Hello,

We inspect and clean ventilation ducts in offices and schools. We need a tethered crawler that carries a camera and compressed-air tools into a duct, with its console, cord reel and air tools. We would take 100 a year for our own crews.

Most of our ducts are dusty galvanised sheet with raised seams. The crawler must fit a duct 250 mm wide and 250 mm high with an air tool raised, and one 150 mm high when it is only looking. It must work 25 m from the access door and get there within four minutes, dragging cord and air hose that pull back with 30 N. It carries up to 1.5 kg of tools, whose 15 N may hang at the end of the tool holder. It has to turn on the spot where the duct is wide enough. If it sticks, we pull it out by the cord with up to 200 N.

Our air is at 8 bar, and the air parts must stand 14 bar. Our hose plugs have a female 1/8 inch thread, so the inlet must be a male R 1/8. Sites give us 120 V from two-pin outlets without earth, and the set may draw 100 W.

The operator needs a live picture while the cord runs out and in, adjustable light, and a recording with spoken comments on a full-size SD card. The console stands on the floor beside the door. One person carries the whole set, so keep it under 15 kg.

Our own technicians repair these machines between jobs, with hand tools. A motor or a camera should be changed in half an hour, and dust must stay out of the electrics.

The maker is a small metalworking shop that works in small batches. It has no taper taps for pipe threads.

Regards,
Fleet manager, duct services

---

**What the duct asks for**

Width, grip and tipping decide the vehicle. I take 6.5 kg for the vehicle with one tool, or 64 N, and 79 N with a further 1.5 kg. The 30 N of drag then needs a friction coefficient of 30/64 = 0.47, if every contact with the floor drives. The worst cases are the full drag at 25 m, a turn on the spot with the payload, a stalled wheel, and 200 N on the cord.

**Two tracks and two tyres**

Two driven rear wheels with free front wheels would be simplest. I estimate the centre of mass 49 mm ahead of the rear axle on a 142 mm wheelbase, so the front carries 35% of the weight. The cord's pull shifts about 6 N to the rear. Driving only the rear would then need 30/(0.65 × 64 + 6) = 0.63, a lot on dusty sheet. Four motors would fill the body.

Instead, a V-belt of A section runs from each rear pulley to a front idler, and is the track. Belts and rear tyres both roll on a 57 mm radius, so they do not fight each other. The belt stands 2.5 mm proud of its 109 mm rims. The wheels are turned aluminium with a rubber tread, pressed and cured on the core in a plain two-plate mould.

**Torque at each wheel**

- Drag takes 15 N × 0.057 m = 0.86 N m a side.
- In a turn on the spot the lighter end slides sideways. With a tool out in front, each end may carry half of the 79 N. At friction 1 that is 39 N × 0.142 m = 5.5 N m, or 31 N on each side of a 180 mm track: 1.8 N m a side, plus the tyres' own scrub.

A 37 mm gearmotor turns at about 60 rpm unloaded and gives 1 N m at 1 A. Coupled directly it would fall short in the turn. A 25:45 pair of module 1 gears brings it to 1.7 N m after losses, with 4.3 N m at stall. The hardest turn runs above the 1.7 N m, but only for seconds. At 0.86 N m the wheel turns about 31 × (1 − 0.86/4.3) = 25 rpm, or 8.9 m/min.

Each motor is 66.5 mm long without its tags, so two do not fit end to end in a body about 95 mm wide inside. They lie side by side, one ahead of the axle and one behind. Each half shaft runs in two 6000 bearings in one turned block, so the two walls need not be in line. With all 79 N on one tyre, 20 mm outside the outer bearing, that bearing carries 79 × 38/18 = 167 N. The belt, stretched 4% at about 1 MPa, adds some 130 N; the static rating is about 1.9 kN.

**A channel for a body**

A folded tray has rounded inside corners, which bulkheads and gaskets would have to follow. A 101.6 × 50.8 × 3.2 mm extruded channel is square inside and only needs sawing and milling. Seats milled 0.5 mm into its walls take the bulkheads whatever the extrusion's width. Shallow grooves in the floor key the motor plates and so set the gear mesh.

A bent cover closes the rear box. Foam strips 3 mm thick are squeezed to 2 mm under it, gaskets run round both bulkheads, and a felt ring seals each shaft.

**Keeping the nose down**

The weight holds the nose down with 64 N × 0.049 m = 3.1 N m. I estimate the air jets' reaction at 6 N; at the tool's height of 210 mm it lifts with 1.3 N m. A cord pulling at axle height would add 30 × 0.057 = 1.7 N m, and the nose would be about to rise. So the cord hooks to a steel eye under the tail, 28 mm above the floor, where it adds 0.84 N m. The air hose pulls at 46 mm; even if it took all 30 N, or 1.4 N m, the nose would stay down.

**Air and the tool post**

A pipe along the floor feeds an aluminium block with two self-sealing couplers, one facing forward and one up. The upper one takes a plug-in post with a horizontal wand. With 15 N at the wand coupler's mouth, 186 mm ahead of the post, the moment is 2.8 N m. A coupler alone would carry this on a 14 mm nose, as a pair of forces of about 200 N, and would wear and leak. So the post's bridge has two legs that drop between jaws on the block, and a knob screw clamps each. From the screws down to the legs' ends is 28 mm, so the forces fall to 100 N, shared by two legs.

Without taper taps, the ports are parallel G 1/8. The pipes have R 1/8 threads cut on the lathe, sealed with tape or liquid sealant. The loose tools are a broom with three fan tips, a ball nozzle, a single whip, an extension and a spare post.

**Camera head**

The camera is fixed, looking ahead between four lamp strips, in a milled aluminium head. A pan and tilt would add two drives and more cores in the cord; where there is room, turning the vehicle does for panning. A tongue on the head's steel back cover is held by two screws from above.

**Cord, reel and console**

The 7 mm cord has four 0.8 mm² motor cores. Thirty metres out and back are 60 × 0.0175/0.8 = 1.3 ohm, or 1.45 ohm for the whole loop, so a motor at 1 A loses 1.5 V. Its wheel still turns at 20 rpm, which covers 25 m in 3.5 minutes, so 12 V is enough. The drum holds eight layers of eight turns at a mean diameter of 156 mm: 64 × π × 0.156 = 31 m.

A reel that must be unplugged to turn would cut the picture, so a slip ring sits in its hollow spindle. The cord's inner end runs half round a snail of 40 mm radius before its clamp, which takes most of the pull off the connector. At 100 a year the drum, with its snail, cradle and ribs, is printed in PA12; its flanges are laser-cut.

The reel is 248 mm across, too big for the case's 196 mm, so it hangs on the back. The case is bought drilled, and stands on two bent brackets with rubber feet. Inside are a 7 inch monitor, a recorder, a control board and a double-insulated 12 V, 100 W supply, which needs no earth. Two spring-return toggles drive the sides, and one knob sets the speed.

**Wiring**

The cord plugs into the rear bulkhead. A junction board there serves both motors and a socket for the camera head's cable. The lamps are dimmed by a steady current, not by chopping, because the video shares its return with the camera. Leads on the control board are keyed by connector series and pin count, except three pairs that may change places without harm.

**Assembly and repair**

The tether eye and the shafts go onto the channel first, then the air block, bulkheads, motors, head, cover and tracks. To change a motor, take off the cover's eight screws and two screws from below; motor, plate and pinion lift out and the track stays on. The front pair of side screws lies level with the belt's top, so the belt must be pressed down a few millimetres to let the driver in.

**Check against the brief**

- Width 250 mm: met, 225 mm over the wheel screws.
- Height 250 mm with a tool: met, 221 mm at the whip head. Height 150 mm without: met, 135 mm over the cover screws.
- Raised seams: 24 mm clear under the bearing blocks' flanges; the buyer must give the seams' height, and climbing them is to be tested.
- 25 m in four minutes: met by calculation, 2.8 minutes at 30 N.
- Drag of 30 N: the motors give 60 N; grip on dusty sheet is to be tested.
- Turning with 1.5 kg: to be tested; 1.8 N m plus scrub against 1.7 N m running and 4.3 N m at stall.
- 15 N on the tool holder: met, about 50 MPa at the wand's thread, or 150 MPa with a notch factor of 3, against a yield of 355 MPa.
- 200 N on the cord: met at the eye, 4 MPa against a yield of 235 MPa, with 11 MPa of shear in its two screws; the cord's grip is to be tested. If the vehicle is snagged, this pull can lift its nose (5.6 N m against 3.1 N m); a low skid at least 40 mm behind the rear axle must be added to prevent it.
- Air at 8 bar, 14 bar proof: to be tested. R 1/8 inlet: met.
- 120 V, 100 W: met; 5.8 A at 12 V while both motors start is 70 W, or about 80 W at the plug.
- Picture, light and spoken recording on a full-size SD card: met.
- Under 15 kg: estimated 12 kg, plus about 0.9 kg of loose tools; to be weighed.
- Half-hour repairs and dust: to be tested.
- 100 a year: suits the chosen processes; not costed.

Weak spots still open: there is no brake, so only gear friction holds the vehicle, on level duct; the buyer must say whether any ducts slope. There is no distance counter and no mushroom stop; a toggle cuts the drives, and he has yet to be asked if that will do. With the extension fitted, 15 N at its far end would bring the vehicle close to tipping forwards (15 × 0.346 = 5.2 N m against 64 × 0.093 = 6.0 N m), so only light tools belong there unless the idlers move forward; whether the full 1.5 kg must hang there is also a question for him. The reel's rim runs under 6 mm above the floor and the open lid under 1 mm, so the console needs flat ground; for uneven floors its stands must be made taller.

design.py (build123d, millimetres) builds the pieces and their assembly, and ends with product, the parts list, where each made piece names the folder of its shop programs. Its other words: bodies: what moves as one, the first standing still; joins: how the copies of a body hold; joints: a tree, each at 0 in the pose drawn; holds_by: the pair that keeps a setting, or hand, or load; couples: gears, screws, belts and cables; followers: pushed along until they touch; rolls: how it runs on the floor; cables: drawn only; order: each copy with the way it comes from, and how far; show: about six seconds of the product at work; along: threaded on before the wire is fixed; beside: lies by the product; pushed: stays until it is moved on; yearly: how many are made in a year; spec: the ratings, loads, sizes and flows of such a product; drives: what moves each axis; tools: tool points with their payload. Part 1 of 4:

FILE: design.py
"""Tethered duct inspection and air-washing crawler, with its console, cord reel and air tools."""

import functools
import math

from build123d import *


# ---------------------------------------------------------------- vehicle: x is its left, -y its front, the idlers turn about y = 0
ROLL_R = 57  # belts and tyres roll on one radius
WHEELBASE = 142
CHANNEL_W, CHANNEL_H, CHANNEL_T = 101.6, 50.8, 3.2  # 4 x 2 x 1/8 inch
CHASSIS_Z, CHASSIS_FRONT, CHASSIS_REAR, NOSE_CHAMFER = 30, -40, 208, 8
WALL_OUT = CHANNEL_W / 2
WALL_IN = WALL_OUT - CHANNEL_T
FLOOR_TOP, WALL_TOP = CHASSIS_Z + CHANNEL_T, CHASSIS_Z + CHANNEL_H
TAB_HOLE_Y = -33  # the broom's tab slides under the floor, and can be bolted here
M3_CLEAR, M4_CLEAR, M5_CLEAR, M6_CLEAR = 3.4, 4.5, 5.5, 6.6
SEAT_HALF, SEAT_FLAT, SEAT_R = 48.1, 10, 6.2  # each bulkhead and its gasket stand in seats that are milled in the walls, whatever the extrusion's width
TOW_T, TOW_W, TOW_SCREW_X, TOW_SCREW_Y, TOW_EYE_Y, TOW_EYE_D = 4, 26, 7, 190, 220, 14  # the tether pulls low and on the middle, so that the nose stays down

BOX_FRONT, BOX_TOP, BULKHEAD_T = 91, 132.5, 6
BULKHEAD_Y = (BOX_FRONT + BULKHEAD_T / 2, CHASSIS_REAR - BULKHEAD_T / 2)
BULKHEAD_SCREW_Z, BULKHEAD_TAP = (45, 70), 8
COVER_W, COVER_T, FIT_PLAY = 101.2, 1.5, 0.25  # the play takes the laser's and the bends' scatter, and the coat
COVER_SCREW_X, COVER_SCREW_Z = 30, 114
GASKET_T, GASKET_W, GASKET_SQUEEZE, COVER_GAP, SEAM_W = 3, 3.6, 1, 2, 3  # the foam is squeezed about 30%
PIPE_PASS, PIPE_SEAL_BORE, PIPE_SEAL_D = 11.2, 9.6, 19  # the feed pipe's thread slips through the foam, and its barrel fills it
SOCKET_PANEL = 2.5  # what is left of a bulkhead under a socket's nut
HEAD_SOCKET, SPARE_PORT, SPARE_PORT_D = (-16, 109), (9, 106), 10
TETHER_SOCKET = (26, 48)
HEAD_SOCKET_HOLE, HEAD_SOCKET_SINK, TETHER_SOCKET_HOLE, TETHER_SOCKET_SINK = 12.2, 16, 16.3, 20  # GX12 and GX16 sockets
JUNCTION_AT, JUNCTION_L, JUNCTION_W, JUNCTION_HOLES = (4, 115), 66, 26, 58
BOARD_T, BOARD_CORNER, BOARD_HOLE, STANDOFF_H = 1.6, 1, 3.2, 6
PIN_PITCH = {"VH": 3.96, "XH": 2.5, "XA": 2.5, "PH": 2, "ZH": 1.5}  # JST series, for 10, 3, 3, 2 and 1 A a pin
TETHER_CORES = ["LEFT_A", "LEFT_B", "RIGHT_A", "RIGHT_B", "VCAM", "LAMPS", "GND", "VIDEO"]
JUNCTION_SOCKETS = {"tether": (12, -7, 8, 0, "XH"), "left motor": (-19, 7, 2, 0, "XH"), "right motor": (19, 7, 2, 0, "XH"), "head": (0, 7, 5, 0, "XH")}  # x, y, pins, turn, series

# One drive serves both sides, turned half round for the right. Its frame: z is the axle, measured from the vehicle's middle, and y is up.
MOTOR_ANGLE = 118  # the left motor lies ahead of the axle and the right one behind it
MODULE, PINION_TEETH, GEAR_TEETH, GEAR_W, BACKLASH = 1, 25, 45, 8, 0.1  # greased and left soft, with about 375 MPa on the flanks
CENTRES = MODULE * (PINION_TEETH + GEAR_TEETH) / 2
PINION_OD, GEAR_OD = MODULE * (PINION_TEETH + 2), MODULE * (GEAR_TEETH + 2)
MOTOR_D, MOTOR_GEARS, MOTOR_CAN, MOTOR_CAN_L, MOTOR_OFF, MOTOR_TAG_L = 37, 26.5, 34.5, 40, 7, 4
MOTOR_SHAFT, MOTOR_FLAT, MOTOR_SHAFT_L, MOTOR_BOSS, MOTOR_BOSS_H, MOTOR_RING, MOTOR_TAGS, MOTOR_SINK = 6, 5.5, 21, 12, 6, 31, 22, 6.8
MOTOR_Z, MOTOR_FLAT_L, MOUNT_T, MOUNT_R, MOUNT_BLEND = 25.6, 15, 5, 20, 8.5
SHOE_L, SHOE_W, SHOE_H, SHOE_LEAD, SHOE_SCREW_PITCH, SHOE_TAP = 32, 18, 16, 0.4, 20, 9.5  # the motor plate stands on its shoe
SHOE_SINK, SHOE_PLAY = 1, 0.05  # a groove in the floor keys the shoe, and so sets the gears' mesh
RELIEF_L, RELIEF_W, RELIEF_D = 93, 13, 1  # a slot across the floor clears the axle gears' teeth, in place and as they slide on
PILOT_D, PILOT_LEAD, BLOCK_SCREW_R, BLOCK_SCREW_ANGLES, CLINCH_NUT_HOLE = 36, 0.5, 27, (30, 150, 210, 330), 5.4
GEAR_Z = MOTOR_Z + MOTOR_BOSS_H + 0.5
PINION_HUB_D, PINION_HUB_L, AXLE_HUB_D = 16, 7, 14.5
BEARING_BORE, BEARING_OD, BEARING_W, BEARING_LIP = 10, 26, 8, 22  # 6000-2RS
BORE_GROOVE_D, BORE_GROOVE_W, BORE_CLIP_T = 27.2, 1.3, 1.2  # DIN 472, 26
SHAFT_GROOVE_D, SHAFT_GROOVE_W, SHAFT_CLIP_T = 9.6, 1.1, 1  # DIN 471, 10
KEY_W, KEY_L, KEY_SEAT, KEYWAY_TOP = 3, 10, 1.8, 6.4  # DIN 6885 A
SLIP, PILOT_PLAY, SHAFT_SEAT = 0.02, 0.04, BEARING_BORE + 0.006  # the bearings' seats are k5
BEARING_Z = (48, 66)
BLOCK_Z0, BLOCK_Z1, BLOCK_D, FLANGE_D, FLANGE_T = 44.8, 78, 34, 66, 4
FELT_D, FELT_T, FELT_SQUEEZE, SLEEVE_D, SLEEVE_L = 28, 2, 0.8, 14, 6
SHAFT_Z0, COLLAR_D, SHAFT_TAP = 29.6, 13, 10
HUB_Z0 = BEARING_Z[1] + BEARING_W + SLEEVE_L
HUB_Z1, HUB_D = 98, 44
SHAFT_Z1 = HUB_Z1 - 0.3
KEY_Z = (39, 89)
WHEEL_CLOCK = -5 * 360 / GEAR_TEETH  # a tooth of the axle gear faces a gap of the pinion

BELT_X, BELT_W, BELT_H, BELT_ANGLE = 66, 13, 8, 40  # A section
PULLEY_D, PULLEY_W, GROOVE_ROOT_D = 109, 18, 95
PULLEY_Z0, PULLEY_Z1 = BELT_X - PULLEY_W / 2, BELT_X + PULLEY_W / 2
PULLEY_DISH_D, PULLEY_WEB, PULLEY_RECESS_D = 86, 11, 37
CORE_D, CORE_RIM_D, CORE_W, TYRE_INSET, TYRE_SIDE, TYRE_EDGE, TYRE_CROWN = 82, 107, 30.5, 0.5, 3.5, 3, 0.3
DISC_D, DISC_T, WHEEL_PCD = 84, 4, 55
DISC_PILOT, DISC_PILOT_D, CORE_CHAMFER = 2, HUB_D - 0.1, 0.5
IDLER_HUB_D, IDLER_HUB_Z0, IDLER_HUB_Z1, IDLER_SHOULDER_D, IDLER_LIP_D, IDLER_GRIP = 38, 54.8, 76, 42, 13, 0.08  # inside the disc
IDLER_KNURL, IDLER_BORE = (64, 73), BEARING_OD - 0.01  # a diamond knurl holds the disc, and the bearings' seat is M7
IDLER_BEARING_Z, IDLER_HOLE_D, IDLER_PCD = 58, 3, 58
STUB_AF, STUB_HEX_Z, STUB_THREAD, STUB_Z0, STUB_TAP = 13, 56.5, 8, 35.5, 12
STUB_Z1, STUB_THREAD_END, STUB_HOLE = IDLER_BEARING_Z + 2 * BEARING_W + 0.1, WALL_OUT - 2.5, STUB_THREAD + 0.1
STUB_COLLAR_D, STUB_SEAT, IDLER_RELIEF = 12.5, BEARING_BORE - 0.01, 0.7

# Camera head. Its frame: the lens axis is z, the front face z = 0, y is up.
HEAD_W, HEAD_H, HEAD_D, HEAD_CORNER, HEAD_EDGE, HEAD_Y, HEAD_Z = 90, 65, 28, 4, 1, -43, 88.5
ROOM_W, ROOM_H, ROOM_D, ROOM_UP, ROOM_CORNER = 80, 46, 18, 2, 10
HEAD_COVER_T, HEAD_COVER_TAP, HEAD_COVER_LOW, HEAD_BUSH, HEAD_BUSH_D = 3, 7, -25, (-24, 2), 10
TONGUE_W, TONGUE_L, HEAD_SCREW_X, HEAD_SCREW_Y, HEAD_TAP = 62.4, 54, 25, 34, 9  # the cover's tongue carries the head, between the air block's jaws
CAMERA_FACE_D, CAMERA_FACE_T, CAMERA_D, CAMERA_L, CAMERA_HOLE = 37, 5, 28, 18, 28.3  # a ring nut holds its threaded barrel from behind
CAMERA_FLAT, CAMERA_HOLE_CORNER = 13, 4.2  # a flat on the barrel keeps the view upright
EMITTERS, EMITTER_PCD, LED_PITCH = 9, 23, 16.5
STRIP_W, STRIP_L, STRIP_T, STRIP_X, STRIP_UP = 10, 50, 1, (23.5, 34.5), -3.3
LAMP_W, LAMP_H, LAMP_D, LAMP_UP, LAMP_CORNER, LAMP_WIRE_UP, LAMP_WIRE_D = 23, 56, 3, -2, 1.8, 18.7, 6
LAMP_SEAM_W, LAMP_SEAM_D, LAMP_SEAM_UP = 2, 1, 29.5  # a seam runs over each lamp
LAMP_X, LAMP_PAD_PITCH = sum(STRIP_X) / 2, 3.6
LAMP_WIRE_X = [-STRIP_X[1], -STRIP_X[0], *STRIP_X]  # behind the strips

# Air: 1/8 inch pipe (EN 10255) and mini quick couplings; R 1/8 taper threads (ISO 7-1) are taped into G 1/8 ports.
BSP, BSP_PITCH, PORT_DRILL = 9.73, 0.907, 8.8
BSP_GAUGE, BSP_TAPER = 4, 1 / 16  # ISO 7-1: the thread has its nominal size this far from the pipe's end, and wedges in the port from there on
BSP_IN, BSP_L, PIPE_D, PIPE_BORE, PIPE_LAND, TAPE_W = 7, 8, 10.2, 5, 13, 6  # heavy wall
PORT_TAP, PORT_DEPTH, GALLERY_D, PIPE_CHAMFER = 9, 12, 6, 0.7
AIR_Z, PIPE_CLEAR = 46, 10.5
COUPLER_L, COUPLER_AF, COUPLER_HEX, COUPLER_D, COUPLER_FLUTES = 37, 13, 18, 15, 24
NOSE_D, NOSE_L, NOSE_GROOVE, PLUG_L, MALE_PLUG_L, JET_BORE = 7, 14, 7, 15, 5, 4
POST_Y, BRIDGE_TOP, BRIDGE_W, BRIDGE_FLAT, BRIDGE_T = 55.5, 174, 86, 34, 3  # both bridges have this width, since one clamp holds either
SPARE_BRIDGE_DROP = 32
AIR_BLOCK_W, AIR_BLOCK_L, AIR_BLOCK_TOP, JAW_W, JAW_TOP, JAW_LEAD = 93, 60, 57, 15, 102, 1
JAW_EAR, JAW_EAR_Z = 3, 83  # above the channel's walls the jaws reach out, to leave 4 mm of metal beside the clamp's thread
LEG_GAP, LEG_PLAY = 5.5, 1.5  # under the legs, so that the plug latches however far the taper threads make up, and before them
CLAMP_X, CLAMP_Z = (BRIDGE_W - BRIDGE_T) / 2, 91  # each screw bears on the middle of a leg's edge
CLAMP_D, CLAMP_L, CLAMP_POINT, CLAMP_HEAD_D, CLAMP_HEAD_H = 8, 16, 5.5, 20, 12  # the flat point of ISO 4753
AIR_SCREWS, AIR_SCREW_TAP = (42, 28), 8.5
BRIDGE_LEGS = BRIDGE_TOP - AIR_BLOCK_TOP - LEG_GAP
WAND_Z, ELBOW_W, ELBOW_ARM = 210, 15, 12.5
RISER_Z = AIR_BLOCK_TOP + COUPLER_L + PLUG_L - BSP_IN
RISER_L = WAND_Z - ELBOW_ARM + BSP_IN - RISER_Z
WAND_L, EXTENSION_L, FEED_L, NIPPLE_L = 150, 178, 142, 75
WHIP_HEAD_D, WHIP_HEAD_L, WHIP_HEAD_EDGE, WHIP_PCD, WHIP_TAP = 21, 20, 0.5, 13, 7.5  # a 7 mm spanner passes between the barbs
WHIP_CHAMBER_D = 12.6  # an undercut behind the port feeds the three barbs
WHIP_NECK = [(7.5, 0), (WHIP_HEAD_D / 2, 5)]
WHIP_D, WHIP_BORE, BARB_HEX, BARB_L = 6, 3, 2.5, 12
WHIP_ANGLES = (150, 270, 30)
WHIP_PATHS = [
    [(-5, -198, 207), (-4, -235, 192), (2, -275, 168), (11, -316, 134), (22, -352, 100), (35, -376, 71), (50, -390, 40), (62, -390, 18), (71, -384, 4)],
    [(-2, -196, 195), (-2, -226, 175), (2, -256, 143), (8, -276, 109), (20, -289, 75), (38, -294, 45), (68, -299, 19), (110, -303, 7), (153, -304, 4)],
    [(10, -191, 200), (19, -210, 168), (29, -233, 127), (42, -256, 88), (58, -277, 56), (83, -305, 26), (113, -335, 10), (141, -361, 4)],
]

# ---------------------------------------------------------------- loose tools, and where they lie
BALL_D, BALL_FLAT, BALL_TIP_D = 23, 9, 6
BALL_BORE, BALL_JET_D, BALL_JET_L, BALL_JET_ANGLE, BALL_JETS = 2, 1.2, 9, 35, 4
BAR_L, BAR_W, BAR_H, BAR_CORNER, TIP_PITCH, BAR_GALLERY = 143, 32, 19, 3, 48, 8
TAB_W, TAB_T, TAB_LONG, TAB_SHORT, TAB_HOLE, TAB_CORNER, TAB_SCREW_X, TAB_WEB_W = 22, 2, 66, 32, 60, 6, 13, 34
TAB_ABOVE, TAB_BELOW = AIR_Z - CHASSIS_Z + 0.6 + TAB_T, 11.5
TAB_EAR_H, TAB_EAR_R, TAB_TAP, BAR_PORT_DEPTH = 10, 3, 7, BAR_W / 2 - 2
FAN_W, FAN_L, FAN_PIVOT, FAN_SPLAY = 45, 18, 17, ((-4, -16), (0, 0), (17, -4))
SINGLE_D, SINGLE_BORE = 9, 5
SINGLE_PATH = [(209, -194, 5), (250, -213, 4.6), (277, -250, 4.6), (288, -305, 4.6), (284, -372, 4.6), (264, -428, 4.6), (231, -472, 4.6), (199, -497, 4.6), (170, -508, 4.6)]
SINGLE_AT, SINGLE_TURN = (149, -185.5), -8
BALL_AT, BALL_TURN = (183, -417), 66
BROOM_AT, BROOM_TURN = (-109, -390), 44
EXTENSION_AT, EXTENSION_TURN = (-105, -551), 37.6
SPARE_AT, SPARE_TURN, SPARE_CLOCK = (157, -672), 44.5, 8

# ---------------------------------------------------------------- console: x along the hinge, y into the case, z up the panel
CONSOLE_AT, CONSOLE_TURN, CONSOLE_LEAN, LID_TILT = (-358, -122, 35.3), 49, 13.5, 3.5
CASE_W, CASE_H, CASE_MID, CASE_DEPTH, CASE_RIM, SHELL_T, LID_DEPTH = 272, 216, 112.5, 92, 9, 3, 36
TUB_W, TUB_H, TUB_DRAFT, EAR_TOP, PADLOCK = 250, 196, 2, 239, (113, 230)
HINGE_X, KNUCKLES, KNUCKLE_L, KNUCKLE_D = 42, 6, 11, 8
STOP_Y, STOP_Z = 3, (-6, -3)  # between the knuckles the open lid meets the hinge's stop, just clear of the floor
BEAD_W, BEAD_H, BEAD_PLAY = 2.5, 2, 0.3  # the sealing bead round the panel, and its groove in the lid
LATCH_X, LATCH_W, LATCH_PIN = 82, 28, (-229, -20)
RIB_T, RIB_R, RIB_BACK, GUSSET_X, GUSSET_OUT = 5, 10, (28, 46), 118, 216  # ribs guard each latch, and a gusset props each ear of the lid
RIB_X = [LATCH_X + side * (LATCH_W / 2 + 0.5 + RIB_T / 2) for side in (-1, 1)]
HANDLE_W, HANDLE_TOP, HANDLE_Y, HANDLE_T, HANDLE_PIVOT = 138, 260, 40, 17, 219
FINGERS, FINGER_PITCH, FINGER_R, FINGER_DEPTH = 4, 23, 20, 2
KNOB_BALL, KNOB_BALL_D, KNOB_BALL_H, KNOB_SPACER = (-23, 23), 25, 22.5, 8  # DIN 319 E25
STAND_X, STAND_W, STAND_T, STAND_START, STAND_SCREWS = 85, 30, 4, 28, (42, 72)  # two stands carry the console, and the lid carries none of it
STAND_TOE, STAND_REACH, STAND_END = 15, 45, 12  # each has one foot under the hinge and one behind the reel
FOOT_D, FOOT_D2, FOOT_H, FOOT_STUD, FOOT_L, FOOT_PLATE = 15, 12.6, 15, 4, 13, 1.5
PANEL_W, PANEL_H, PANEL_T, PANEL_CORNER, PANEL_Y = 258, 202, 2, 12, 4
PANEL_BOSSES = [(x, z) for x in (-120, 120) for z in (21, CASE_MID, 204)] + [(0, 19), (0, 206)]  # the case is sold with them, and the panel is cut to their pattern
PANEL_SCREWS = PANEL_BOSSES[:-1]
SCREEN_AT, SCREEN_W, SCREEN_H = (-18.5, 135.5), 154, 87
MONITOR_W, MONITOR_H, MONITOR_T, PLATE_T, MONITOR_POST, CLINCH_L = 165, 102, 12, 1.5, 14, 8
MONITOR_PAD, MONITOR_PAD_X = (10, 80), 72
GUARD_W, GUARD_Z0, GUARD_Z1, GUARD_T, GUARD_LOBE, GUARD_LOBE_X = 174, 74, 203, 3, 7, (56, 78)
GUARD_SCREWS = [(SCREEN_AT[0] + side * x, z) for x, z in ((79, 197), (63, 74)) for side in (-1, 1)]
POWER_TOGGLE, BYPASS_TOGGLE, MIC_TOGGLE, DRIVE_TOGGLES = (83, 189), (-12, 39), (87, 65), [(83, 164), (107, 164)]
SPEED_POT, LIGHT_POT, MIC_AT, POWER_LED = (109, 190), (-26, 64), (104, 64), (94.5, 197)
FUSES, PILOT_LAMPS = [(-106, 61), (103, 38)], [(-43, 65), (69, 65)]
BIG_BUTTON, BUTTONS = (-86, 50), [(-65, 66), (-59, 48), (-43, 48)]
RECORDER_AT, RECORDER_SCREWS, SD_SLOT, RECORDER_EYE = (45, 48), 52, (5.5, 30, 4), -16
CARD_SLOT = (24.4, 2.4, 30)  # takes a full-size SD card, 24 x 2.1 x 32
RECORDER_LEDS = [(-1.5 + 4.7 * k, -5) for k in range(4)]
CONTROL_L, CONTROL_W, CONTROL_HOLES, CLINCH_HOLE = 110, 70, (102, 62), 4.2
# Series and pin count key each lead. Only those that may change places without harm share a plug: the lamps, the toggles, and the drive rail's fuse and switch, which lie in series.
CONTROL_SOCKETS = {  # x, y, pins, turn, series
    "supply": (2.5, -28.5, 4, 0, "VH"),
    "camera fuse": (-39, -30, 2, 0, "XH"), "monitor": (38, 30, 3, 0, "XH"), "drive fuse": (35, -30, 4, 0, "XH"), "power switch": (-4, 30, 4, 0, "XH"), "light knob": (19.5, -30, 5, 0, "XH"), "tether": (15, 30, 8, 0, "XH"),
    "microphone switch": (-50, -13, 2, 90, "XA"), "left toggle": (-39, 30, 4, 0, "XA"), "right toggle": (-50, 7.5, 4, 90, "XA"),
    "power lamp": (50, -20, 2, 90, "PH"), "microphone lamp": (-50, -4, 2, 90, "PH"), "speed knob": (-26, 30, 3, 0, "PH"), "bypass": (-12.5, -30, 4, 0, "PH"), "recorder": (-26, -30, 5, 0, "PH"),
    "drive LED": (-15.5, 30, 2, 0, "ZH"), "microphone": (-50, -22, 3, 90, "ZH"),
}
SUPPLY_AT, SUPPLY_L, SUPPLY_W, SUPPLY_H, SUPPLY_HOLES, SUPPLY_LUG = (10, 58), 172, 52, 37, 181, 3
SUPPLY_SCREW_X, PENNY_D, PENNY_T, LUG_WASHER_D, LUG_WASHER_T = 91, 12, 1, 9, 0.8  # large washers keep the case's wall at 8 MPa under a screw, and bridge the lugs' slots
BACK_PLATE_AT, BACK_PLATE_W, BACK_PLATE_H, BACK_PLATE_T = (10, 97), 200, 134, 2
MAINS_BOX, MAINS_GRIP, MAINS_CORD, MAINS_PLUG_AT, MAINS_PLUG_TURN = (62, 51), (9, 7.5), 5, (-549, -180, 11.5), 44
MAINS_BOX_D, MAINS_BOX_H = 46, 15
MAINS_SCREWS, MAINS_HOLE = [(0, -17), (0, 17)], 10

# The reel's frame: z is its axis, from the case's back outward, and -y is up.
REEL_AT, REEL_D, REEL_FRONT_D, REEL_FLANGE_T, CRANK_R = 132, 248, 236, 2, 70  # its rim runs 5 mm above the floor, and the crank's grip clears floor and stands by 40 mm
HUB_START, DRUM_START, DRUM_D, DRUM_W, DRUM_WALL, DRUM_HUB_D, DRUM_RIB = 6, 9, 100, 57, 3, 39, 2
DRUM_END = DRUM_START + DRUM_W
TETHER_D, TETHER_TURNS, TETHER_LAYERS = 7, 8, 8  # these hold 31 m
COIL_D = DRUM_D + 2 * TETHER_LAYERS * TETHER_D
DRUM_BOSS_R, DRUM_BOSS_ANGLES, DRUM_BOSS_D, DRUM_PILOT, DRUM_PILOT_L = 43.5, (90, 210, 330), 8, 2.7, 13
DECK_Z, DECK_T, DECK_HOLE, BOSS_Z, SMALL_PILOT = 52, 3, 42, 42, 2.3  # the spindle's circlip passes through the deck
SNAIL_X, SNAIL_R, LANE_W = 9.5, 40, 7.4  # the tether runs into the drum half round a snail, which takes most of its pull
CLIP_AT, CLIP_SCREW_PITCH, CLIP_GAP, CLIP_BAR = (SNAIL_X - SNAIL_R - TETHER_D / 2, 4.5), 16, 5.5, (23, 8, 3)  # the bar squeezes the sheath by a fifth
LINK_AT, LINK_SOCKET, LINK_PLUG, LINK_IN = (-6, 31, DRUM_END - 4.8), (17, 16, 9), (14, 13, 7), 7  # tether and slip ring plug together in the drum
DRIVER_D, DRIVER_W, DRIVER_L, DRIVER_T, DRIVER_Z = 22, 15, 31, 1.5, DECK_Z + 1.5  # a fork on the slip ring's rotor floats over the deck
PEG_R, PEG_D, PEG_H, FORK_PLAY = 27, 5, 6, 1  # a peg of the reel turns it; the play all round is twice what the reel can wander, so the rotor carries none of its weight
CRANK_D, CRANK_L, CRANK_STUD, CRANK_STUD_L = 18, 36, 6, 16
SPINDLE_D, SPINDLE_FLANGE_D, SPINDLE_FLANGE_T, SPINDLE_PCD, REEL_HUB_L, SPINDLE_BORE, SPINDLE_SINK = 30, 60, 5.5, 46, 38, 16, 9.2
SPINDLE_GROOVE_D, SPINDLE_GROOVE_W, SLIP_RING_D, SLIP_RING_L, ROTOR_D = 28.6, 1.6, 22, 30, 7.8  # DIN 471, 30
RING_GROOVE_D, RING_GROOVE_W = 23, 1.1  # DIN 472, 22
SPINDLE_RUN_D = SPINDLE_D - 0.2
SPINDLE_GROOVE_Z = HUB_START + REEL_HUB_L + 0.4
SPINDLE_L = SPINDLE_GROOVE_Z + SPINDLE_GROOVE_W + 4.5
SLIP_RING_Z = SPINDLE_L - 2 - RING_GROOVE_W
GROMMET_HOLE, GROMMET_BORE, GROMMET_D, GROMMET_FLANGE = 10, 7, 14, 2
ROTOR_END = DRIVER_Z + DRIVER_T + GROMMET_FLANGE

FOAM_W, FOAM_H, FOAM_T, FOAM_RIM, FOAM_RIM_T = 116, 182, 8, 8, 20
FOAM_RIM_L = 156  # it ends short of the speed knob
LINER_W, LINER_H, LINER_CORNER = 241.5, 187.5, 11.5  # a squeeze fit in the lid

UP, DOWN = (Align.CENTER, Align.CENTER, Align.MIN), (Align.CENTER, Align.CENTER, Align.MAX)


def polar(r, degrees):
    return r * math.cos(math.radians(degrees)), r * math.sin(math.radians(degrees))


def broken(points):
    """The corners of an outline; a third number chamfers that corner."""
    out = []
    for before, point, after in zip([points[-1], *points], points, [*points[1:], points[0]]):
        if len(point) == 2:
            out.append(tuple(point))
            continue
        for other in (before, after):
            share = point[2] / math.dist(point[:2], other[:2])
            out.append((point[0] + (other[0] - point[0]) * share, point[1] + (other[1] - point[1]) * share))
    return out


def half_section(*points):
    """The sketch of a turned piece, as (radius, z) or (radius, z, chamfer)."""
    with BuildSketch(Plane.XZ) as section:
        Polygon(*broken(points), align=None)
    return section.sketch


def drill(at, along, d, depth, point=True):
    """A drilled hole from a face, with the drill's point."""
    with BuildPart(mode=Mode.PRIVATE) as hole:
        revolve(half_section((0, -1), (d / 2, -1), (d / 2, depth), (0, depth + 0.3 * d * point)), Axis.Z)
    return Plane(at, z_dir=along) * hole.part


def tapped(at, along, d, pitch, depth):
    """A blind tapped hole: the thread, and the tap drill's hole beyond it."""
    return [drill(at, along, d, depth, point=False), drill(at, along, round(d - pitch, 1), depth + 3)]


def gear_outline(teeth):
    """Involute teeth at 20 degrees, the first one on +x."""
    pitch, tip, root = (MODULE * (teeth / 2 + height) for height in (0, 1, -1.25))
    base = pitch * math.cos(math.radians(20))
    involute = lambda r: math.tan(math.acos(base / r)) - math.acos(base / r)
    half = lambda r: math.degrees((math.pi * MODULE / 2 - BACKLASH) / 2 / pitch + involute(pitch) - involute(max(r, base)))
    with BuildSketch(mode=Mode.PRIVATE) as outline:
        with BuildLine():
            for k in range(teeth):
                mid = 360 * k / teeth
                for side in (-1, 1):
                    ThreePointArc(*[polar(r, mid + side * half(r)) for r in (max(root, base), pitch, tip)])
                    if root < base:
                        Line(*[polar(r, mid + side * half(r)) for r in (root, base)])
                ThreePointArc(*[polar(tip, mid + side * half(tip)) for side in (-1, 0, 1)])
                Line(polar(root, mid + half(root)), polar(root, mid + 360 / teeth - half(root)))
        make_face()
    return outline.sketch


# ================================================================ chassis and rear box
BLOCK_SCREWS = [polar(BLOCK_SCREW_R, a) for a in BLOCK_SCREW_ANGLES]
MOTOR_AT, PINION_AT = polar(CENTRES + MOTOR_OFF, MOTOR_ANGLE), polar(CENTRES, MOTOR_ANGLE)
SHOE_X, SHOE_Y, SHOE_Z = MOTOR_AT[0] - MOUNT_R + SHOE_L / 2, FLOOR_TOP - SHOE_SINK - ROLL_R, MOTOR_Z + MOUNT_T - SHOE_W / 2
SHOE_SCREWS = [(SHOE_X + end * SHOE_SCREW_PITCH / 2, SHOE_Y, SHOE_Z) for end in (-1, 1)]
SHOE_GROOVES = [(s * SHOE_Z, WHEELBASE + s * SHOE_X) for s in (1, -1)]
MOUNT_SCREWS = [(s * z, WHEELBASE + s * x) for s in (1, -1) for x, _, z in SHOE_SCREWS]
TOW_SCREWS = [(s * TOW_SCREW_X, TOW_SCREW_Y) for s in (1, -1)]
SEAT_Y = (BOX_FRONT + (BULKHEAD_T + GASKET_T) / 2, CHASSIS_REAR - (BULKHEAD_T + GASKET_T) / 2)
BULKHEAD_SCREWS = [(y, z) for y in BULKHEAD_Y for z in BULKHEAD_SCREW_Z]
AIR_BLOCK_SCREWS = [(sx * AIR_SCREWS[0] / 2, sy * AIR_SCREWS[1] / 2) for sx in (-1, 1) for sy in (-1, 1)]


def seat_outline(y):
    with BuildSketch(mode=Mode.PRIVATE) as seat:
        with Locations((0, y)):
            RectangleRounded(2 * SEAT_HALF, SEAT_FLAT + 2 * SEAT_R, SEAT_R)
    return seat.sketch


def shoe_groove(at):
    with BuildSketch(mode=Mode.PRIVATE) as groove:
        with Locations(at):
            RectangleRounded(SHOE_W + 2 * SEAT_R + 1, SHOE_L + SHOE_PLAY, SEAT_R)
    return groove.sketch


def gear_relief():
    with BuildSketch(mode=Mode.PRIVATE) as relief:
        with Locations((0, WHEELBASE)):
            SlotOverall(RELIEF_L, RELIEF_W)
    return relief.sketch


def make_chassis():
    with BuildPart() as chassis:
        with BuildSketch(Plane.XZ.offset(-CHASSIS_REAR)):
            with Locations((0, CHASSIS_Z)):
                Rectangle(CHANNEL_W, CHANNEL_H, align=(Align.CENTER, Align.MIN))
            with Locations((0, FLOOR_TOP)):
                Rectangle(2 * WALL_IN, CHANNEL_H, align=(Align.CENTER, Align.MIN), mode=Mode.SUBTRACT)
        extrude(amount=CHASSIS_REAR - CHASSIS_FRONT)
        chamfer(chassis.edges().filter_by(Axis.X).group_by(Axis.Z)[-1].group_by(Axis.Y)[0], NOSE_CHAMFER)
        with BuildSketch(Plane.YZ):
            for places, d in (([(WHEELBASE, ROLL_R)], PILOT_D), ([(0, ROLL_R)], STUB_HOLE), ([(WHEELBASE + y, ROLL_R + z) for y, z in BLOCK_SCREWS], CLINCH_NUT_HOLE), (BULKHEAD_SCREWS, M3_CLEAR)):
                with Locations(*places):
                    Circle(d / 2)
        extrude(amount=WALL_OUT, both=True, mode=Mode.SUBTRACT)
        chamfer([e for e in chassis.edges().filter_by(GeomType.CIRCLE) if e.radius > PILOT_D / 2 - 1 and abs(e.arc_center.X) > SEAT_HALF], PILOT_LEAD)
        with BuildSketch(Plane.XY.offset(FLOOR_TOP)):
            add([seat_outline(y) for y in SEAT_Y])
        extrude(amount=CHANNEL_H, mode=Mode.SUBTRACT)
        with BuildSketch(Plane.XY.offset(FLOOR_TOP)):
            add([shoe_groove(at) for at in SHOE_GROOVES])
        extrude(amount=-SHOE_SINK, mode=Mode.SUBTRACT)
        with BuildSketch(Plane.XY.offset(FLOOR_TOP)):
            add(gear_relief())
        extrude(amount=-RELIEF_D, mode=Mode.SUBTRACT)
        with BuildSketch(Plane.XY.offset(CHASSIS_Z)):
            with Locations(*[(x, POST_Y + y) for x, y in AIR_BLOCK_SCREWS], *MOUNT_SCREWS, *TOW_SCREWS):
                Circle(M4_CLEAR / 2)
            with Locations((0, TAB_HOLE_Y)):
                Circle(M5_CLEAR / 2)
        extrude(amount=CHANNEL_T, mode=Mode.SUBTRACT)
    return chassis.part


def tow_outline():
    with BuildSketch(mode=Mode.PRIVATE) as outline:
        SlotCenterPoint((0, (TOW_SCREW_Y + TOW_EYE_Y) / 2), (0, TOW_EYE_Y), TOW_W)
        with Locations((0, TOW_EYE_Y)):
            Circle(TOW_EYE_D / 2, mode=Mode.SUBTRACT)
    return outline.sketch


def make_tether_eye():
    with BuildPart() as eye:
        extrude(tow_outline(), TOW_T)
        with Locations(*TOW_SCREWS):
            Hole(4 / 2)
    return eye.part


BULKHEAD_HALF, BULKHEAD_LOW_HALF, BULKHEAD_TOP = COVER_W / 2 - COVER_T - FIT_PLAY, SEAT_HALF - FIT_PLAY, BOX_TOP - COVER_T
BULKHEAD_EDGE_HOLES = (
    [((s * BULKHEAD_LOW_HALF, z, BULKHEAD_T / 2), (-s, 0, 0)) for s in (-1, 1) for z in BULKHEAD_SCREW_Z]
    + [((s * BULKHEAD_HALF, COVER_SCREW_Z, BULKHEAD_T / 2), (-s, 0, 0)) for s in (-1, 1)]
    + [((s * COVER_SCREW_X, BULKHEAD_TOP, BULKHEAD_T / 2), (0, -1, 0)) for s in (-1, 1)]
)
JUNCTION_POSTS = [(JUNCTION_AT[0] + s * JUNCTION_HOLES / 2, JUNCTION_AT[1]) for s in (-1, 1)]


def bulkhead_outline():
    """Stands in the channel below, and carries the cover above. Its y is the vehicle's height."""
    step = WALL_TOP + COVER_GAP
    right = [(BULKHEAD_LOW_HALF, FLOOR_TOP, 0.8), (BULKHEAD_LOW_HALF, step), (BULKHEAD_HALF, step), (BULKHEAD_HALF, BULKHEAD_TOP)]
    with BuildSketch(mode=Mode.PRIVATE) as outline:
        Polygon(*broken(right + [(-p[0], *p[1:]) for p in right[::-1]]), align=None)
        fillet(outline.vertices().group_by(Axis.Y)[-1], COVER_T + 0.5)
        with Locations((0, AIR_Z)):
            Circle(PIPE_PASS / 2, mode=Mode.SUBTRACT)
    return outline.sketch


def make_front_bulkhead():
    with BuildPart() as plate:
        extrude(bulkhead_outline(), BULKHEAD_T)
        with Locations((*HEAD_SOCKET, 0), (*SPARE_PORT, 0)):
            Cylinder(HEAD_SOCKET_SINK / 2, BULKHEAD_T - SOCKET_PANEL, align=UP, mode=Mode.SUBTRACT)
        with Locations(HEAD_SOCKET):
            Hole(HEAD_SOCKET_HOLE / 2)
        with Locations(SPARE_PORT):
            Hole(SPARE_PORT_D / 2)
        add([cut for at, along in BULKHEAD_EDGE_HOLES for cut in tapped(at, along, 3, 0.5, BULKHEAD_TAP)], mode=Mode.SUBTRACT)
    return plate.part


def make_rear_bulkhead():
    with BuildPart() as plate:
        extrude(bulkhead_outline(), BULKHEAD_T)
        with Locations((*TETHER_SOCKET, SOCKET_PANEL)):
            Cylinder(TETHER_SOCKET_SINK / 2, BULKHEAD_T, align=UP, mode=Mode.SUBTRACT)
        with Locations(TETHER_SOCKET):
            Hole(TETHER_SOCKET_HOLE / 2)
        with Locations(*JUNCTION_POSTS):
            Hole(3 / 2)
        add([cut for at, along in BULKHEAD_EDGE_HOLES for cut in tapped(at, along, 3, 0.5, BULKHEAD_TAP)], mode=Mode.SUBTRACT)
    return plate.part


def box_section(grow):
    """The inside of channel and cover, grown all round."""
    step, wall, cover = WALL_TOP + GASKET_T + 0.5 - grow, SEAT_HALF + grow, COVER_W / 2 - COVER_T + grow
    right = [(wall, FLOOR_TOP - grow), (wall, step), (cover, step), (cover, BULKHEAD_TOP + grow)]
    with BuildSketch(mode=Mode.PRIVATE) as section:
        Polygon(*right, *[(-x, z) for x, z in right[::-1]], align=None)
        fillet(section.vertices().group_by(Axis.Y)[-1], max(COVER_T + grow, 1))
        fillet(section.vertices().group_by(Axis.Y)[0], GASKET_SQUEEZE)
    return section.sketch


def make_gasket():
    """On a bulkhead's inner face; it seals against channel, cover and feed pipe"""
    with BuildPart() as gasket:
        with BuildSketch():
            add(box_section(GASKET_SQUEEZE))
            add(box_section(GASKET_SQUEEZE - GASKET_W), mode=Mode.SUBTRACT)
            with Locations((0, AIR_Z)):
                Circle(PIPE_SEAL_D / 2)
                Rectangle(2 * GASKET_W, AIR_Z - FLOOR_TOP, align=(Align.CENTER, Align.MAX))
                Circle(PIPE_SEAL_BORE / 2, mode=Mode.SUBTRACT)
        extrude(amount=GASKET_T)
    return gasket.part


def foam_strip(width, length):
    with BuildPart() as strip:
        Box(width, length, GASKET_T, align=UP)
    return strip.part


def make_seam_strip():
    return foam_strip(SEAM_W, COVER_L)  # between a wall's top and the cover's edge


def channel_section(width, legs, t):
    """A bent U, open toward -y, its back on y = 0; the inside radius is one thickness."""
    with BuildSketch(mode=Mode.PRIVATE) as section:
        Polygon((-width / 2, -legs[0]), (t - width / 2, -legs[0]), (t - width / 2, -t), (width / 2 - t, -t), (width / 2 - t, -legs[1]), (width / 2, -legs[1]), (width / 2, 0), (-width / 2, 0), align=None)
        fillet(section.vertices().group_by(Axis.Y)[-1], 2 * t)
        fillet([v for v in section.vertices() if abs(v.Y + t) < 1e-6], t)
    return section.sketch


COVER_L, COVER_H = CHASSIS_REAR - BOX_FRONT, BOX_TOP - WALL_TOP - COVER_GAP
COVER_HOLE_Y = (COVER_L - BULKHEAD_T) / 2


def make_cover():
    with BuildPart() as cover:
        extrude(Plane.XZ * channel_section(COVER_W, (COVER_H, COVER_H), COVER_T), COVER_L / 2, both=True)
        with GridLocations(2 * COVER_SCREW_X, 2 * COVER_HOLE_Y, 2, 2):
            Hole(M3_CLEAR / 2)
        with Locations(*[Location((0, s * COVER_HOLE_Y, COVER_SCREW_Z - BOX_TOP), (0, 90, 0)) for s in (-1, 1)]):
            Hole(M3_CLEAR / 2)
    return cover.part


def board(length, width, holes, t=BOARD_T):
    with BuildPart() as pcb:
        with BuildSketch():
            RectangleRounded(length, width, BOARD_CORNER)
            if holes:
                with Locations(*holes):
                    Circle(BOARD_HOLE / 2, mode=Mode.SUBTRACT)
        extrude(amount=t)
    return pcb.part


def make_junction_board():
    return board(JUNCTION_L, JUNCTION_W, [(s * JUNCTION_HOLES / 2, 0) for s in (-1, 1)])


# ================================================================ drive
MOTOR_SCREWS = [(MOTOR_AT[0] + x, MOTOR_AT[1] + y) for x, y in (polar(MOTOR_RING / 2, MOTOR_ANGLE + a) for a in (0, 120, 240))]


def mount_outline():
    x0, x1 = SHOE_X - SHOE_L / 2, SHOE_X + SHOE_L / 2
    with BuildSketch(mode=Mode.PRIVATE) as outline:
        Polygon(*broken([(x0, SHOE_Y, SHOE_LEAD), (x1, SHOE_Y, SHOE_LEAD), (x1, MOTOR_AT[1]), (x0, MOTOR_AT[1])]), align=None)
        with Locations(MOTOR_AT):
            Circle(MOUNT_R)
        fillet([v for v in outline.vertices() if abs(v.X - x1) < 1e-3 and v.Y > 0], MOUNT_BLEND)
    return outline.sketch


def make_motor_plate():
    """With the cover off and its two screws out from below, it lifts out with motor and pinion"""
    with BuildPart() as plate:
        extrude(Pos(0, 0, MOTOR_Z + MOUNT_T) * mount_outline(), SHOE_W, dir=(0, 0, -1))
        with Locations((MOTOR_AT[0], SHOE_Y + SHOE_H, MOTOR_Z)):
            Box(3 * MOUNT_R, 2 * ROLL_R, SHOE_W, align=(Align.CENTER, Align.MIN, Align.MAX), mode=Mode.SUBTRACT)
        with Locations(PINION_AT):
            Hole(MOTOR_BOSS / 2)
        with Locations(*[(x, y, MOTOR_Z + MOUNT_T) for x, y in MOTOR_SCREWS]):
            CounterSinkHole(M3_CLEAR / 2, MOTOR_SINK / 2, MOUNT_T, 90)
        add([cut for at in SHOE_SCREWS for cut in tapped(at, (0, 1, 0), 4, 0.7, SHOE_TAP)], mode=Mode.SUBTRACT)
    return plate.part


SET_SCREW_Z, BORE_FLAT = GEAR_W + PINION_HUB_L / 2, MOTOR_FLAT - MOTOR_SHAFT / 2 + SLIP


def make_motor_gear():
    """Its D-shaped bore carries the torque; the set screw takes up the play and holds it along the shaft."""
    top = GEAR_W + PINION_HUB_L
    with BuildPart() as gear:
        extrude(gear_outline(PINION_TEETH), GEAR_W)
        revolve(half_section((0, 0), (PINION_HUB_D / 2, 0), (PINION_HUB_D / 2, top, 0.5), (0, top)), Axis.Z)
        with BuildSketch():
            Circle((MOTOR_SHAFT + SLIP) / 2)
            split(bisect_by=Plane.YZ.offset(BORE_FLAT), keep=Keep.BOTTOM)
        extrude(amount=top, mode=Mode.SUBTRACT)
        revolve(half_section((0, 0), (MOTOR_SHAFT / 2 + 0.4, 0), (0, MOTOR_SHAFT / 2 + 0.4)), Axis.Z, mode=Mode.SUBTRACT)
        add(drill((PINION_HUB_D / 2, 0, SET_SCREW_Z), (-1, 0, 0), 4, PINION_HUB_D / 2, point=False), mode=Mode.SUBTRACT)
    return gear.part


AXLE_GEAR_L = BEARING_Z[0] - GEAR_Z
AXLE_HUB = [(9, GEAR_W), (9, AXLE_GEAR_L - 3.75), (AXLE_HUB_D / 2, AXLE_GEAR_L - 2), (AXLE_HUB_D / 2, AXLE_GEAR_L)]  # it bears on the inner ring only


def make_axle_gear():
    with BuildPart() as gear:
        extrude(gear_outline(GEAR_TEETH), GEAR_W)
        revolve(half_section((0, GEAR_W), *AXLE_HUB, (0, AXLE_GEAR_L)), Axis.Z)
        revolve(half_section((0, 0), (BEARING_BORE / 2, 0), (BEARING_BORE / 2, AXLE_GEAR_L - 0.4), (BEARING_BORE / 2 + 0.4, AXLE_GEAR_L), (0, AXLE_GEAR_L)), Axis.Z, mode=Mode.SUBTRACT)
        Box(KEYWAY_TOP, KEY_W, AXLE_GEAR_L, align=(Align.MIN, Align.CENTER, Align.MIN), mode=Mode.SUBTRACT)
    return gear.part


def make_half_shaft():
    r, seat = SHAFT_SEAT / 2, (BEARING_BORE - SLIP) / 2
    with BuildPart() as shaft:
        revolve(half_section((0, SHAFT_Z0), (seat, SHAFT_Z0, 0.4), (seat, BEARING_Z[0] - 0.5), (r, BEARING_Z[0]), (r, BEARING_Z[0] + BEARING_W), (COLLAR_D / 2, BEARING_Z[0] + BEARING_W), (COLLAR_D / 2, BEARING_Z[1]),
                             (r, BEARING_Z[1]), (r, BEARING_Z[1] + BEARING_W), (seat, BEARING_Z[1] + BEARING_W + 0.5), (seat, SHAFT_Z1, 0.5), (0, SHAFT_Z1)), Axis.Z)
        revolve(half_section((SHAFT_GROOVE_D / 2, GEAR_Z - SHAFT_GROOVE_W), (r, GEAR_Z - SHAFT_GROOVE_W), (r, GEAR_Z), (SHAFT_GROOVE_D / 2, GEAR_Z)), Axis.Z, mode=Mode.SUBTRACT)
        with BuildSketch(Plane.YZ.offset(BEARING_BORE / 2 - KEY_SEAT)):
            with Locations(*[(0, z) for z in KEY_Z]):
                SlotOverall(KEY_L, KEY_W, rotation=90)
        extrude(amount=KEY_W, mode=Mode.SUBTRACT)
        add(tapped((0, 0, SHAFT_Z1), (0, 0, -1), 4, 0.7, SHAFT_TAP), mode=Mode.SUBTRACT)
    return shaft.part


def bearing_seat(mouth, first, last, d=BEARING_OD):
    """The inside of a housing from its mouth: lead-in, circlip groove, and the seat up to its shoulder."""
    r = d / 2
    return [(r, mouth, 0.5), (r, first - BORE_GROOVE_W), (BORE_GROOVE_D / 2, first - BORE_GROOVE_W), (BORE_GROOVE_D / 2, first), (r, first), (r, last), (BEARING_LIP / 2, last)]


def make_bearing_block():
    spigot = (PILOT_D - PILOT_PLAY) / 2
    inside = bearing_seat(BLOCK_Z0, BEARING_Z[0], BEARING_Z[1] + BEARING_W) + [(BEARING_LIP / 2, BLOCK_Z1 - FELT_T), (FELT_D / 2, BLOCK_Z1 - FELT_T), (FELT_D / 2, BLOCK_Z1)]
    with BuildPart() as block:
        revolve(half_section(*inside, (BLOCK_D / 2, BLOCK_Z1, 0.5), (BLOCK_D / 2, WALL_OUT + FLANGE_T), (FLANGE_D / 2, WALL_OUT + FLANGE_T, 0.5), (FLANGE_D / 2, WALL_OUT, 0.5), (spigot, WALL_OUT), (spigot, BLOCK_Z0, 0.8)), Axis.Z)
        with Locations(*[(x, y, WALL_OUT) for x, y in BLOCK_SCREWS]):
            Hole(M4_CLEAR / 2)
    return block.part


def make_seal_sleeve():
    with BuildPart() as sleeve:
        revolve(half_section((BEARING_BORE / 2, 0), (SLEEVE_D / 2, 0, 0.4), (SLEEVE_D / 2, SLEEVE_L, 0.4), (BEARING_BORE / 2, SLEEVE_L, 0.3)), Axis.Z)
    return sleeve.part


def ring(bore, d, t):
    with BuildPart() as part:
        Cylinder(d / 2, t, align=UP)
        Hole(bore / 2)
    return part.part


def make_felt_ring():
    return ring(SLEEVE_D - 2 * FELT_SQUEEZE, FELT_D, FELT_T)


def belt_half_width(r):
    return BELT_W / 2 - (ROLL_R - r) * math.tan(math.radians(BELT_ANGLE / 2))

def pulley_rim():
    """The rim from the inner face to the outer, with its groove for an A-section belt."""
    r, root = PULLEY_D / 2, GROOVE_ROOT_D / 2
    return [(r, PULLEY_Z0, 0.8), (r, BELT_X - belt_half_width(r)), (root, BELT_X - belt_half_width(root)), (root, BELT_X + belt_half_width(root)), (r, BELT_X + belt_half_width(r)), (r, PULLEY_Z1, 0.8)]


def make_pulley():
    hub, web = (HUB_D - PILOT_PLAY) / 2, PULLEY_Z1 - PULLEY_WEB
    with BuildPart() as pulley:
        revolve(half_section(*pulley_rim(), (hub, PULLEY_Z1), (hub, HUB_Z1, 1), (BEARING_BORE / 2, HUB_Z1), (BEARING_BORE / 2, HUB_Z0, 0.4), (PULLEY_RECESS_D / 2, HUB_Z0), (PULLEY_RECESS_D / 2, web, 0.5),
                             (PULLEY_DISH_D / 2, web), (PULLEY_DISH_D / 2, PULLEY_Z0, 0.5)), Axis.Z)
        with Locations((0, 0, HUB_Z0)):
            Box(KEYWAY_TOP, KEY_W, HUB_Z1 - HUB_Z0, align=(Align.MIN, Align.CENTER, Align.MIN), mode=Mode.SUBTRACT)
        with Locations((0, 0, PULLEY_Z1)), PolarLocations(WHEEL_PCD / 2, 3):
            Hole(4 / 2)
    return pulley.part


TREAD_Z0, TREAD_Z1 = TYRE_INSET + TYRE_SIDE, CORE_W - TYRE_INSET - TYRE_SIDE
CORE_RIM = [(CORE_D / 2, TREAD_Z0), (CORE_RIM_D / 2, TREAD_Z0, CORE_CHAMFER), (CORE_RIM_D / 2, TREAD_Z1, CORE_CHAMFER), (CORE_D / 2, TREAD_Z1)]  # keys the tyre


def make_wheel_core():
    with BuildPart() as core:
        revolve(half_section((HUB_D / 2, 0, 0.8), (CORE_D / 2, 0), *CORE_RIM, (CORE_D / 2, CORE_W), (HUB_D / 2, CORE_W, 0.8)), Axis.Z)
        with PolarLocations(WHEEL_PCD / 2, 3):
            Hole(M4_CLEAR / 2)
    return core.part


def make_tyre():
    z0, z1 = TYRE_INSET, CORE_W - TYRE_INSET
    with BuildPart() as tyre:
        with BuildSketch(Plane.XZ) as section:
            Polygon(*broken([(CORE_D / 2, z0), (ROLL_R - TYRE_CROWN, z0), (ROLL_R, CORE_W / 2), (ROLL_R - TYRE_CROWN, z1), (CORE_D / 2, z1), *CORE_RIM[::-1]]), align=None)
            fillet(section.vertices().group_by(Axis.X)[-2], TYRE_EDGE)
        revolve(axis=Axis.Z)
    return tyre.part


def make_wheel_disc():
    pilot = DISC_PILOT_D / 2
    with BuildPart() as disc:
        revolve(half_section((0, -DISC_PILOT), (pilot, -DISC_PILOT, 0.5), (pilot, 0), (DISC_D / 2, 0), (DISC_D / 2, DISC_T, 1.5), (0, DISC_T)), Axis.Z)
        with PolarLocations(WHEEL_PCD / 2, 3):
            Hole(M4_CLEAR / 2)
    return disc.part


def make_idler():
    with BuildPart() as idler:
        revolve(half_section(*pulley_rim(), (IDLER_HUB_D / 2, PULLEY_Z1), (IDLER_HUB_D / 2, PULLEY_Z0, 0.8)), Axis.Z)
        with Locations((0, 0, PULLEY_Z1)), PolarLocations(IDLER_PCD / 2, 6):
            Hole(IDLER_HOLE_D / 2)
    return idler.part


def make_idler_hub():
    seat, last = (IDLER_HUB_D + IDLER_GRIP) / 2, IDLER_BEARING_Z + 2 * BEARING_W
    inside = bearing_seat(IDLER_HUB_Z0, IDLER_BEARING_Z, last, IDLER_BORE) + [(BEARING_LIP / 2, last + IDLER_RELIEF), (IDLER_LIP_D / 2, last + IDLER_RELIEF), (IDLER_LIP_D / 2, IDLER_HUB_Z1)]
    with BuildPart() as hub:
        revolve(half_section(*inside, (seat, IDLER_HUB_Z1, 0.8), (seat, PULLEY_Z0), (IDLER_SHOULDER_D / 2, PULLEY_Z0), (IDLER_SHOULDER_D / 2, IDLER_HUB_Z0, 0.5)), Axis.Z)
    return hub.part


def make_stub_axle():
    with BuildPart() as axle:
        revolve(half_section((0, STUB_Z0), (STUB_THREAD / 2, STUB_Z0, 0.8), (STUB_THREAD / 2, WALL_OUT), (STUB_COLLAR_D / 2, WALL_OUT), (STUB_COLLAR_D / 2, IDLER_BEARING_Z), (STUB_SEAT / 2, IDLER_BEARING_Z), (STUB_SEAT / 2, STUB_Z1, 0.5), (0, STUB_Z1)), Axis.Z)
        with BuildSketch(Plane.XY.offset(WALL_OUT)):
            RegularPolygon(STUB_AF / 2, 6, major_radius=False)
        extrude(amount=STUB_HEX_Z - WALL_OUT)
        add(tapped((0, 0, STUB_Z1), (0, 0, -1), 6, 1, STUB_TAP), mode=Mode.SUBTRACT)
    return axle.part


def make_belt():
    inner = ROLL_R - BELT_H
    with BuildPart() as belt:
        with BuildSketch(Plane.YZ) as section:
            Polygon((inner, -belt_half_width(inner)), (ROLL_R, -BELT_W / 2), (ROLL_R, BELT_W / 2), (inner, belt_half_width(inner)), align=None)
            fillet(section.vertices().group_by(Axis.X)[-1], 0.8)
        face = section.sketch
        revolve(face, Axis.Z, 180)
        extrude(face, WHEELBASE, dir=(1, 0, 0))
        add(Pos(WHEELBASE, 0) * Rot(0, 0, 180) * belt.part)
    return belt.part


def make_gearmotor():
    end = -MOTOR_GEARS - MOTOR_CAN_L
    with BuildPart() as motor:
        with Locations((MOTOR_OFF, 0)):
            Cylinder(MOTOR_D / 2, MOTOR_GEARS, align=DOWN)
            Cylinder(MOTOR_CAN / 2, -end, align=DOWN)
            fillet(motor.edges().group_by(Axis.Z)[0], 2)
            Cylinder(5, 2.5 - end, align=DOWN)  # rear bearing
            with PolarLocations(MOTOR_RING / 2, 6):
                Hole(1.5, 4)
            with Locations(*[(0, s * MOTOR_TAGS / 2, end) for s in (-1, 1)]):
                Box(3, 0.5, MOTOR_TAG_L, align=DOWN)  # solder tags
        Cylinder(MOTOR_BOSS / 2 - 0.02, MOTOR_BOSS_H, align=UP)
        Cylinder(MOTOR_SHAFT / 2 + 0.02, 2 * MOTOR_BOSS_H, mode=Mode.SUBTRACT)
    return motor.part


def make_motor_shaft():
    with BuildPart() as shaft:
        revolve(half_section((0, 0.1 - MOTOR_BOSS_H), ((MOTOR_SHAFT - SLIP) / 2, 0.1 - MOTOR_BOSS_H), ((MOTOR_SHAFT - SLIP) / 2, MOTOR_SHAFT_L, 0.5), (0, MOTOR_SHAFT_L)), Axis.Z)
        with Locations((MOTOR_FLAT - MOTOR_SHAFT / 2, 0, MOTOR_SHAFT_L)):
            Box(3, MOTOR_SHAFT, MOTOR_FLAT_L, align=(Align.MIN, Align.CENTER, Align.MAX), mode=Mode.SUBTRACT)
    return shaft.part


# ================================================================ camera head
HEAD_COVER_SCREWS = [(sx * ROOM_W / 2, ROOM_UP + sy * ROOM_H / 2) for sx in (-1, 1) for sy in (-1, 1)]
TONGUE_UP, TONGUE_HOLE = AIR_BLOCK_TOP - HEAD_Z, HEAD_SCREW_Y - HEAD_Y - HEAD_D - HEAD_COVER_T


def camera_hole():
    with BuildSketch(mode=Mode.PRIVATE) as hole:
        Circle(CAMERA_HOLE / 2)
        flat = CAMERA_FLAT + (CAMERA_HOLE - CAMERA_D) / 2
        split(bisect_by=Plane.XZ.offset(-flat), keep=Keep.TOP)
        fillet([v for v in hole.vertices() if abs(v.Y - flat) < 1e-3], CAMERA_HOLE_CORNER)
    return hole.sketch


def make_camera_head():
    with BuildPart() as head:
        with BuildSketch():
            RectangleRounded(HEAD_W, HEAD_H, HEAD_CORNER)
        extrude(amount=-HEAD_D)
        chamfer(head.edges().group_by(Axis.Z)[-1], HEAD_EDGE)
        with BuildSketch(Plane.XY.offset(-HEAD_D)):
            with Locations((0, ROOM_UP)):
                RectangleRounded(ROOM_W, ROOM_H, ROOM_CORNER)
        extrude(amount=ROOM_D, mode=Mode.SUBTRACT)
        with BuildSketch():
            with Locations(*[(s * LAMP_X, LAMP_UP) for s in (-1, 1)]):
                RectangleRounded(LAMP_W, LAMP_H, LAMP_CORNER)
        extrude(amount=-LAMP_D, mode=Mode.SUBTRACT)
        with BuildSketch():
            with Locations(*[(s * LAMP_X, LAMP_SEAM_UP) for s in (-1, 1)]):
                SlotOverall(LAMP_W, LAMP_SEAM_W)
        extrude(amount=-LAMP_SEAM_D, mode=Mode.SUBTRACT)
        extrude(camera_hole(), HEAD_D, dir=(0, 0, -1), mode=Mode.SUBTRACT)
        with Locations(*[(x, LAMP_WIRE_UP) for x in LAMP_WIRE_X]):
            Hole(LAMP_WIRE_D / 2, HEAD_D - ROOM_D + 1)
        add([cut for x, y in HEAD_COVER_SCREWS for cut in tapped((x, y, -HEAD_D), (0, 0, 1), 3, 0.5, HEAD_COVER_TAP)], mode=Mode.SUBTRACT)
    return head.part


def head_cover_outline():
    """The part of the cover that lies on the head."""
    with BuildSketch(mode=Mode.PRIVATE) as outline:
        with Locations((0, HEAD_COVER_LOW)):
            RectangleRounded(HEAD_W, HEAD_H / 2 - HEAD_COVER_LOW, HEAD_CORNER, align=(Align.CENTER, Align.MIN))
        for places, d in ((HEAD_COVER_SCREWS, M3_CLEAR), ([HEAD_BUSH], HEAD_BUSH_D)):
            with Locations(*places):
                Circle(d / 2, mode=Mode.SUBTRACT)
    return outline.sketch


def make_head_cover():
    """It shuts the head's back, and its tongue is screwed to the air block from above"""
    t = HEAD_COVER_T
    with BuildPart() as cover:
        with BuildSketch(Plane.YZ) as section:
            Polygon((HEAD_COVER_LOW, t), (TONGUE_UP, t), (TONGUE_UP, -TONGUE_L), (TONGUE_UP + t, -TONGUE_L), (TONGUE_UP + t, 0), (HEAD_COVER_LOW, 0), align=None)
            fillet(section.vertices().group_by(Axis.Y)[-1].sort_by(Axis.X)[0], 2 * t)
            fillet(section.vertices().sort_by_distance((TONGUE_UP + t, 0, 0))[0], t)
        extrude(amount=TONGUE_W / 2, both=True)
        fillet(cover.edges().filter_by(Axis.Y).group_by(Axis.Z)[0], HEAD_CORNER)
        extrude(head_cover_outline(), t)
        add([drill((s * HEAD_SCREW_X, TONGUE_UP, -TONGUE_HOLE), (0, 1, 0), M4_CLEAR, t + 1) for s in (-1, 1)], mode=Mode.SUBTRACT)
    return cover.part


def make_lamp_strip():
    return board(STRIP_W, STRIP_L, [], STRIP_T)


def make_camera():
    with BuildPart() as camera:
        revolve(half_section((0, -CAMERA_L), (CAMERA_D / 2, -CAMERA_L, 1), (CAMERA_D / 2, 0), (CAMERA_FACE_D / 2, 0), (CAMERA_FACE_D / 2, CAMERA_FACE_T, 1), (4.5, CAMERA_FACE_T), (3.5, CAMERA_FACE_T - 1), (3.5, 1), (0, 1)), Axis.Z)
        with Locations((0, CAMERA_FLAT)):
            Box(CAMERA_D, CAMERA_D, CAMERA_L, align=(Align.CENTER, Align.MIN, Align.MAX), mode=Mode.SUBTRACT)
        add(make_camera_emitters(), mode=Mode.SUBTRACT)
    return camera.part


@functools.cache
def make_camera_emitters():
    with BuildPart(mode=Mode.PRIVATE) as emitters:
        with BuildSketch(Plane.XY.offset(1.5)):
            Circle(EMITTER_PCD / 2 + 2)
            Circle(EMITTER_PCD / 2 - 2, mode=Mode.SUBTRACT)
        extrude(amount=1)
        with Locations((0, 0, 2)), PolarLocations(EMITTER_PCD / 2, EMITTERS, 90):
            Cylinder(1.1, CAMERA_FACE_T - 1.8, align=UP)
    return emitters.part


def make_camera_lens():
    with BuildPart() as lens:
        Cylinder(3.5, 2.6, align=UP)
        fillet(lens.edges().group_by(Axis.Z)[-1], 1.5)
    return lens.part


# ================================================================ air block, posts and tools
JAW_Y = ((-AIR_BLOCK_L / 2, -BRIDGE_FLAT / 2 - LEG_PLAY), (BRIDGE_FLAT / 2, AIR_BLOCK_L / 2))  # front and rear
CLAMP_HOLES = [(s * CLAMP_X, -AIR_BLOCK_L / 2, CLAMP_Z) for s in (1, -1)]
HEAD_SCREWS = [(s * HEAD_SCREW_X, HEAD_SCREW_Y - POST_Y, AIR_BLOCK_TOP) for s in (1, -1)]
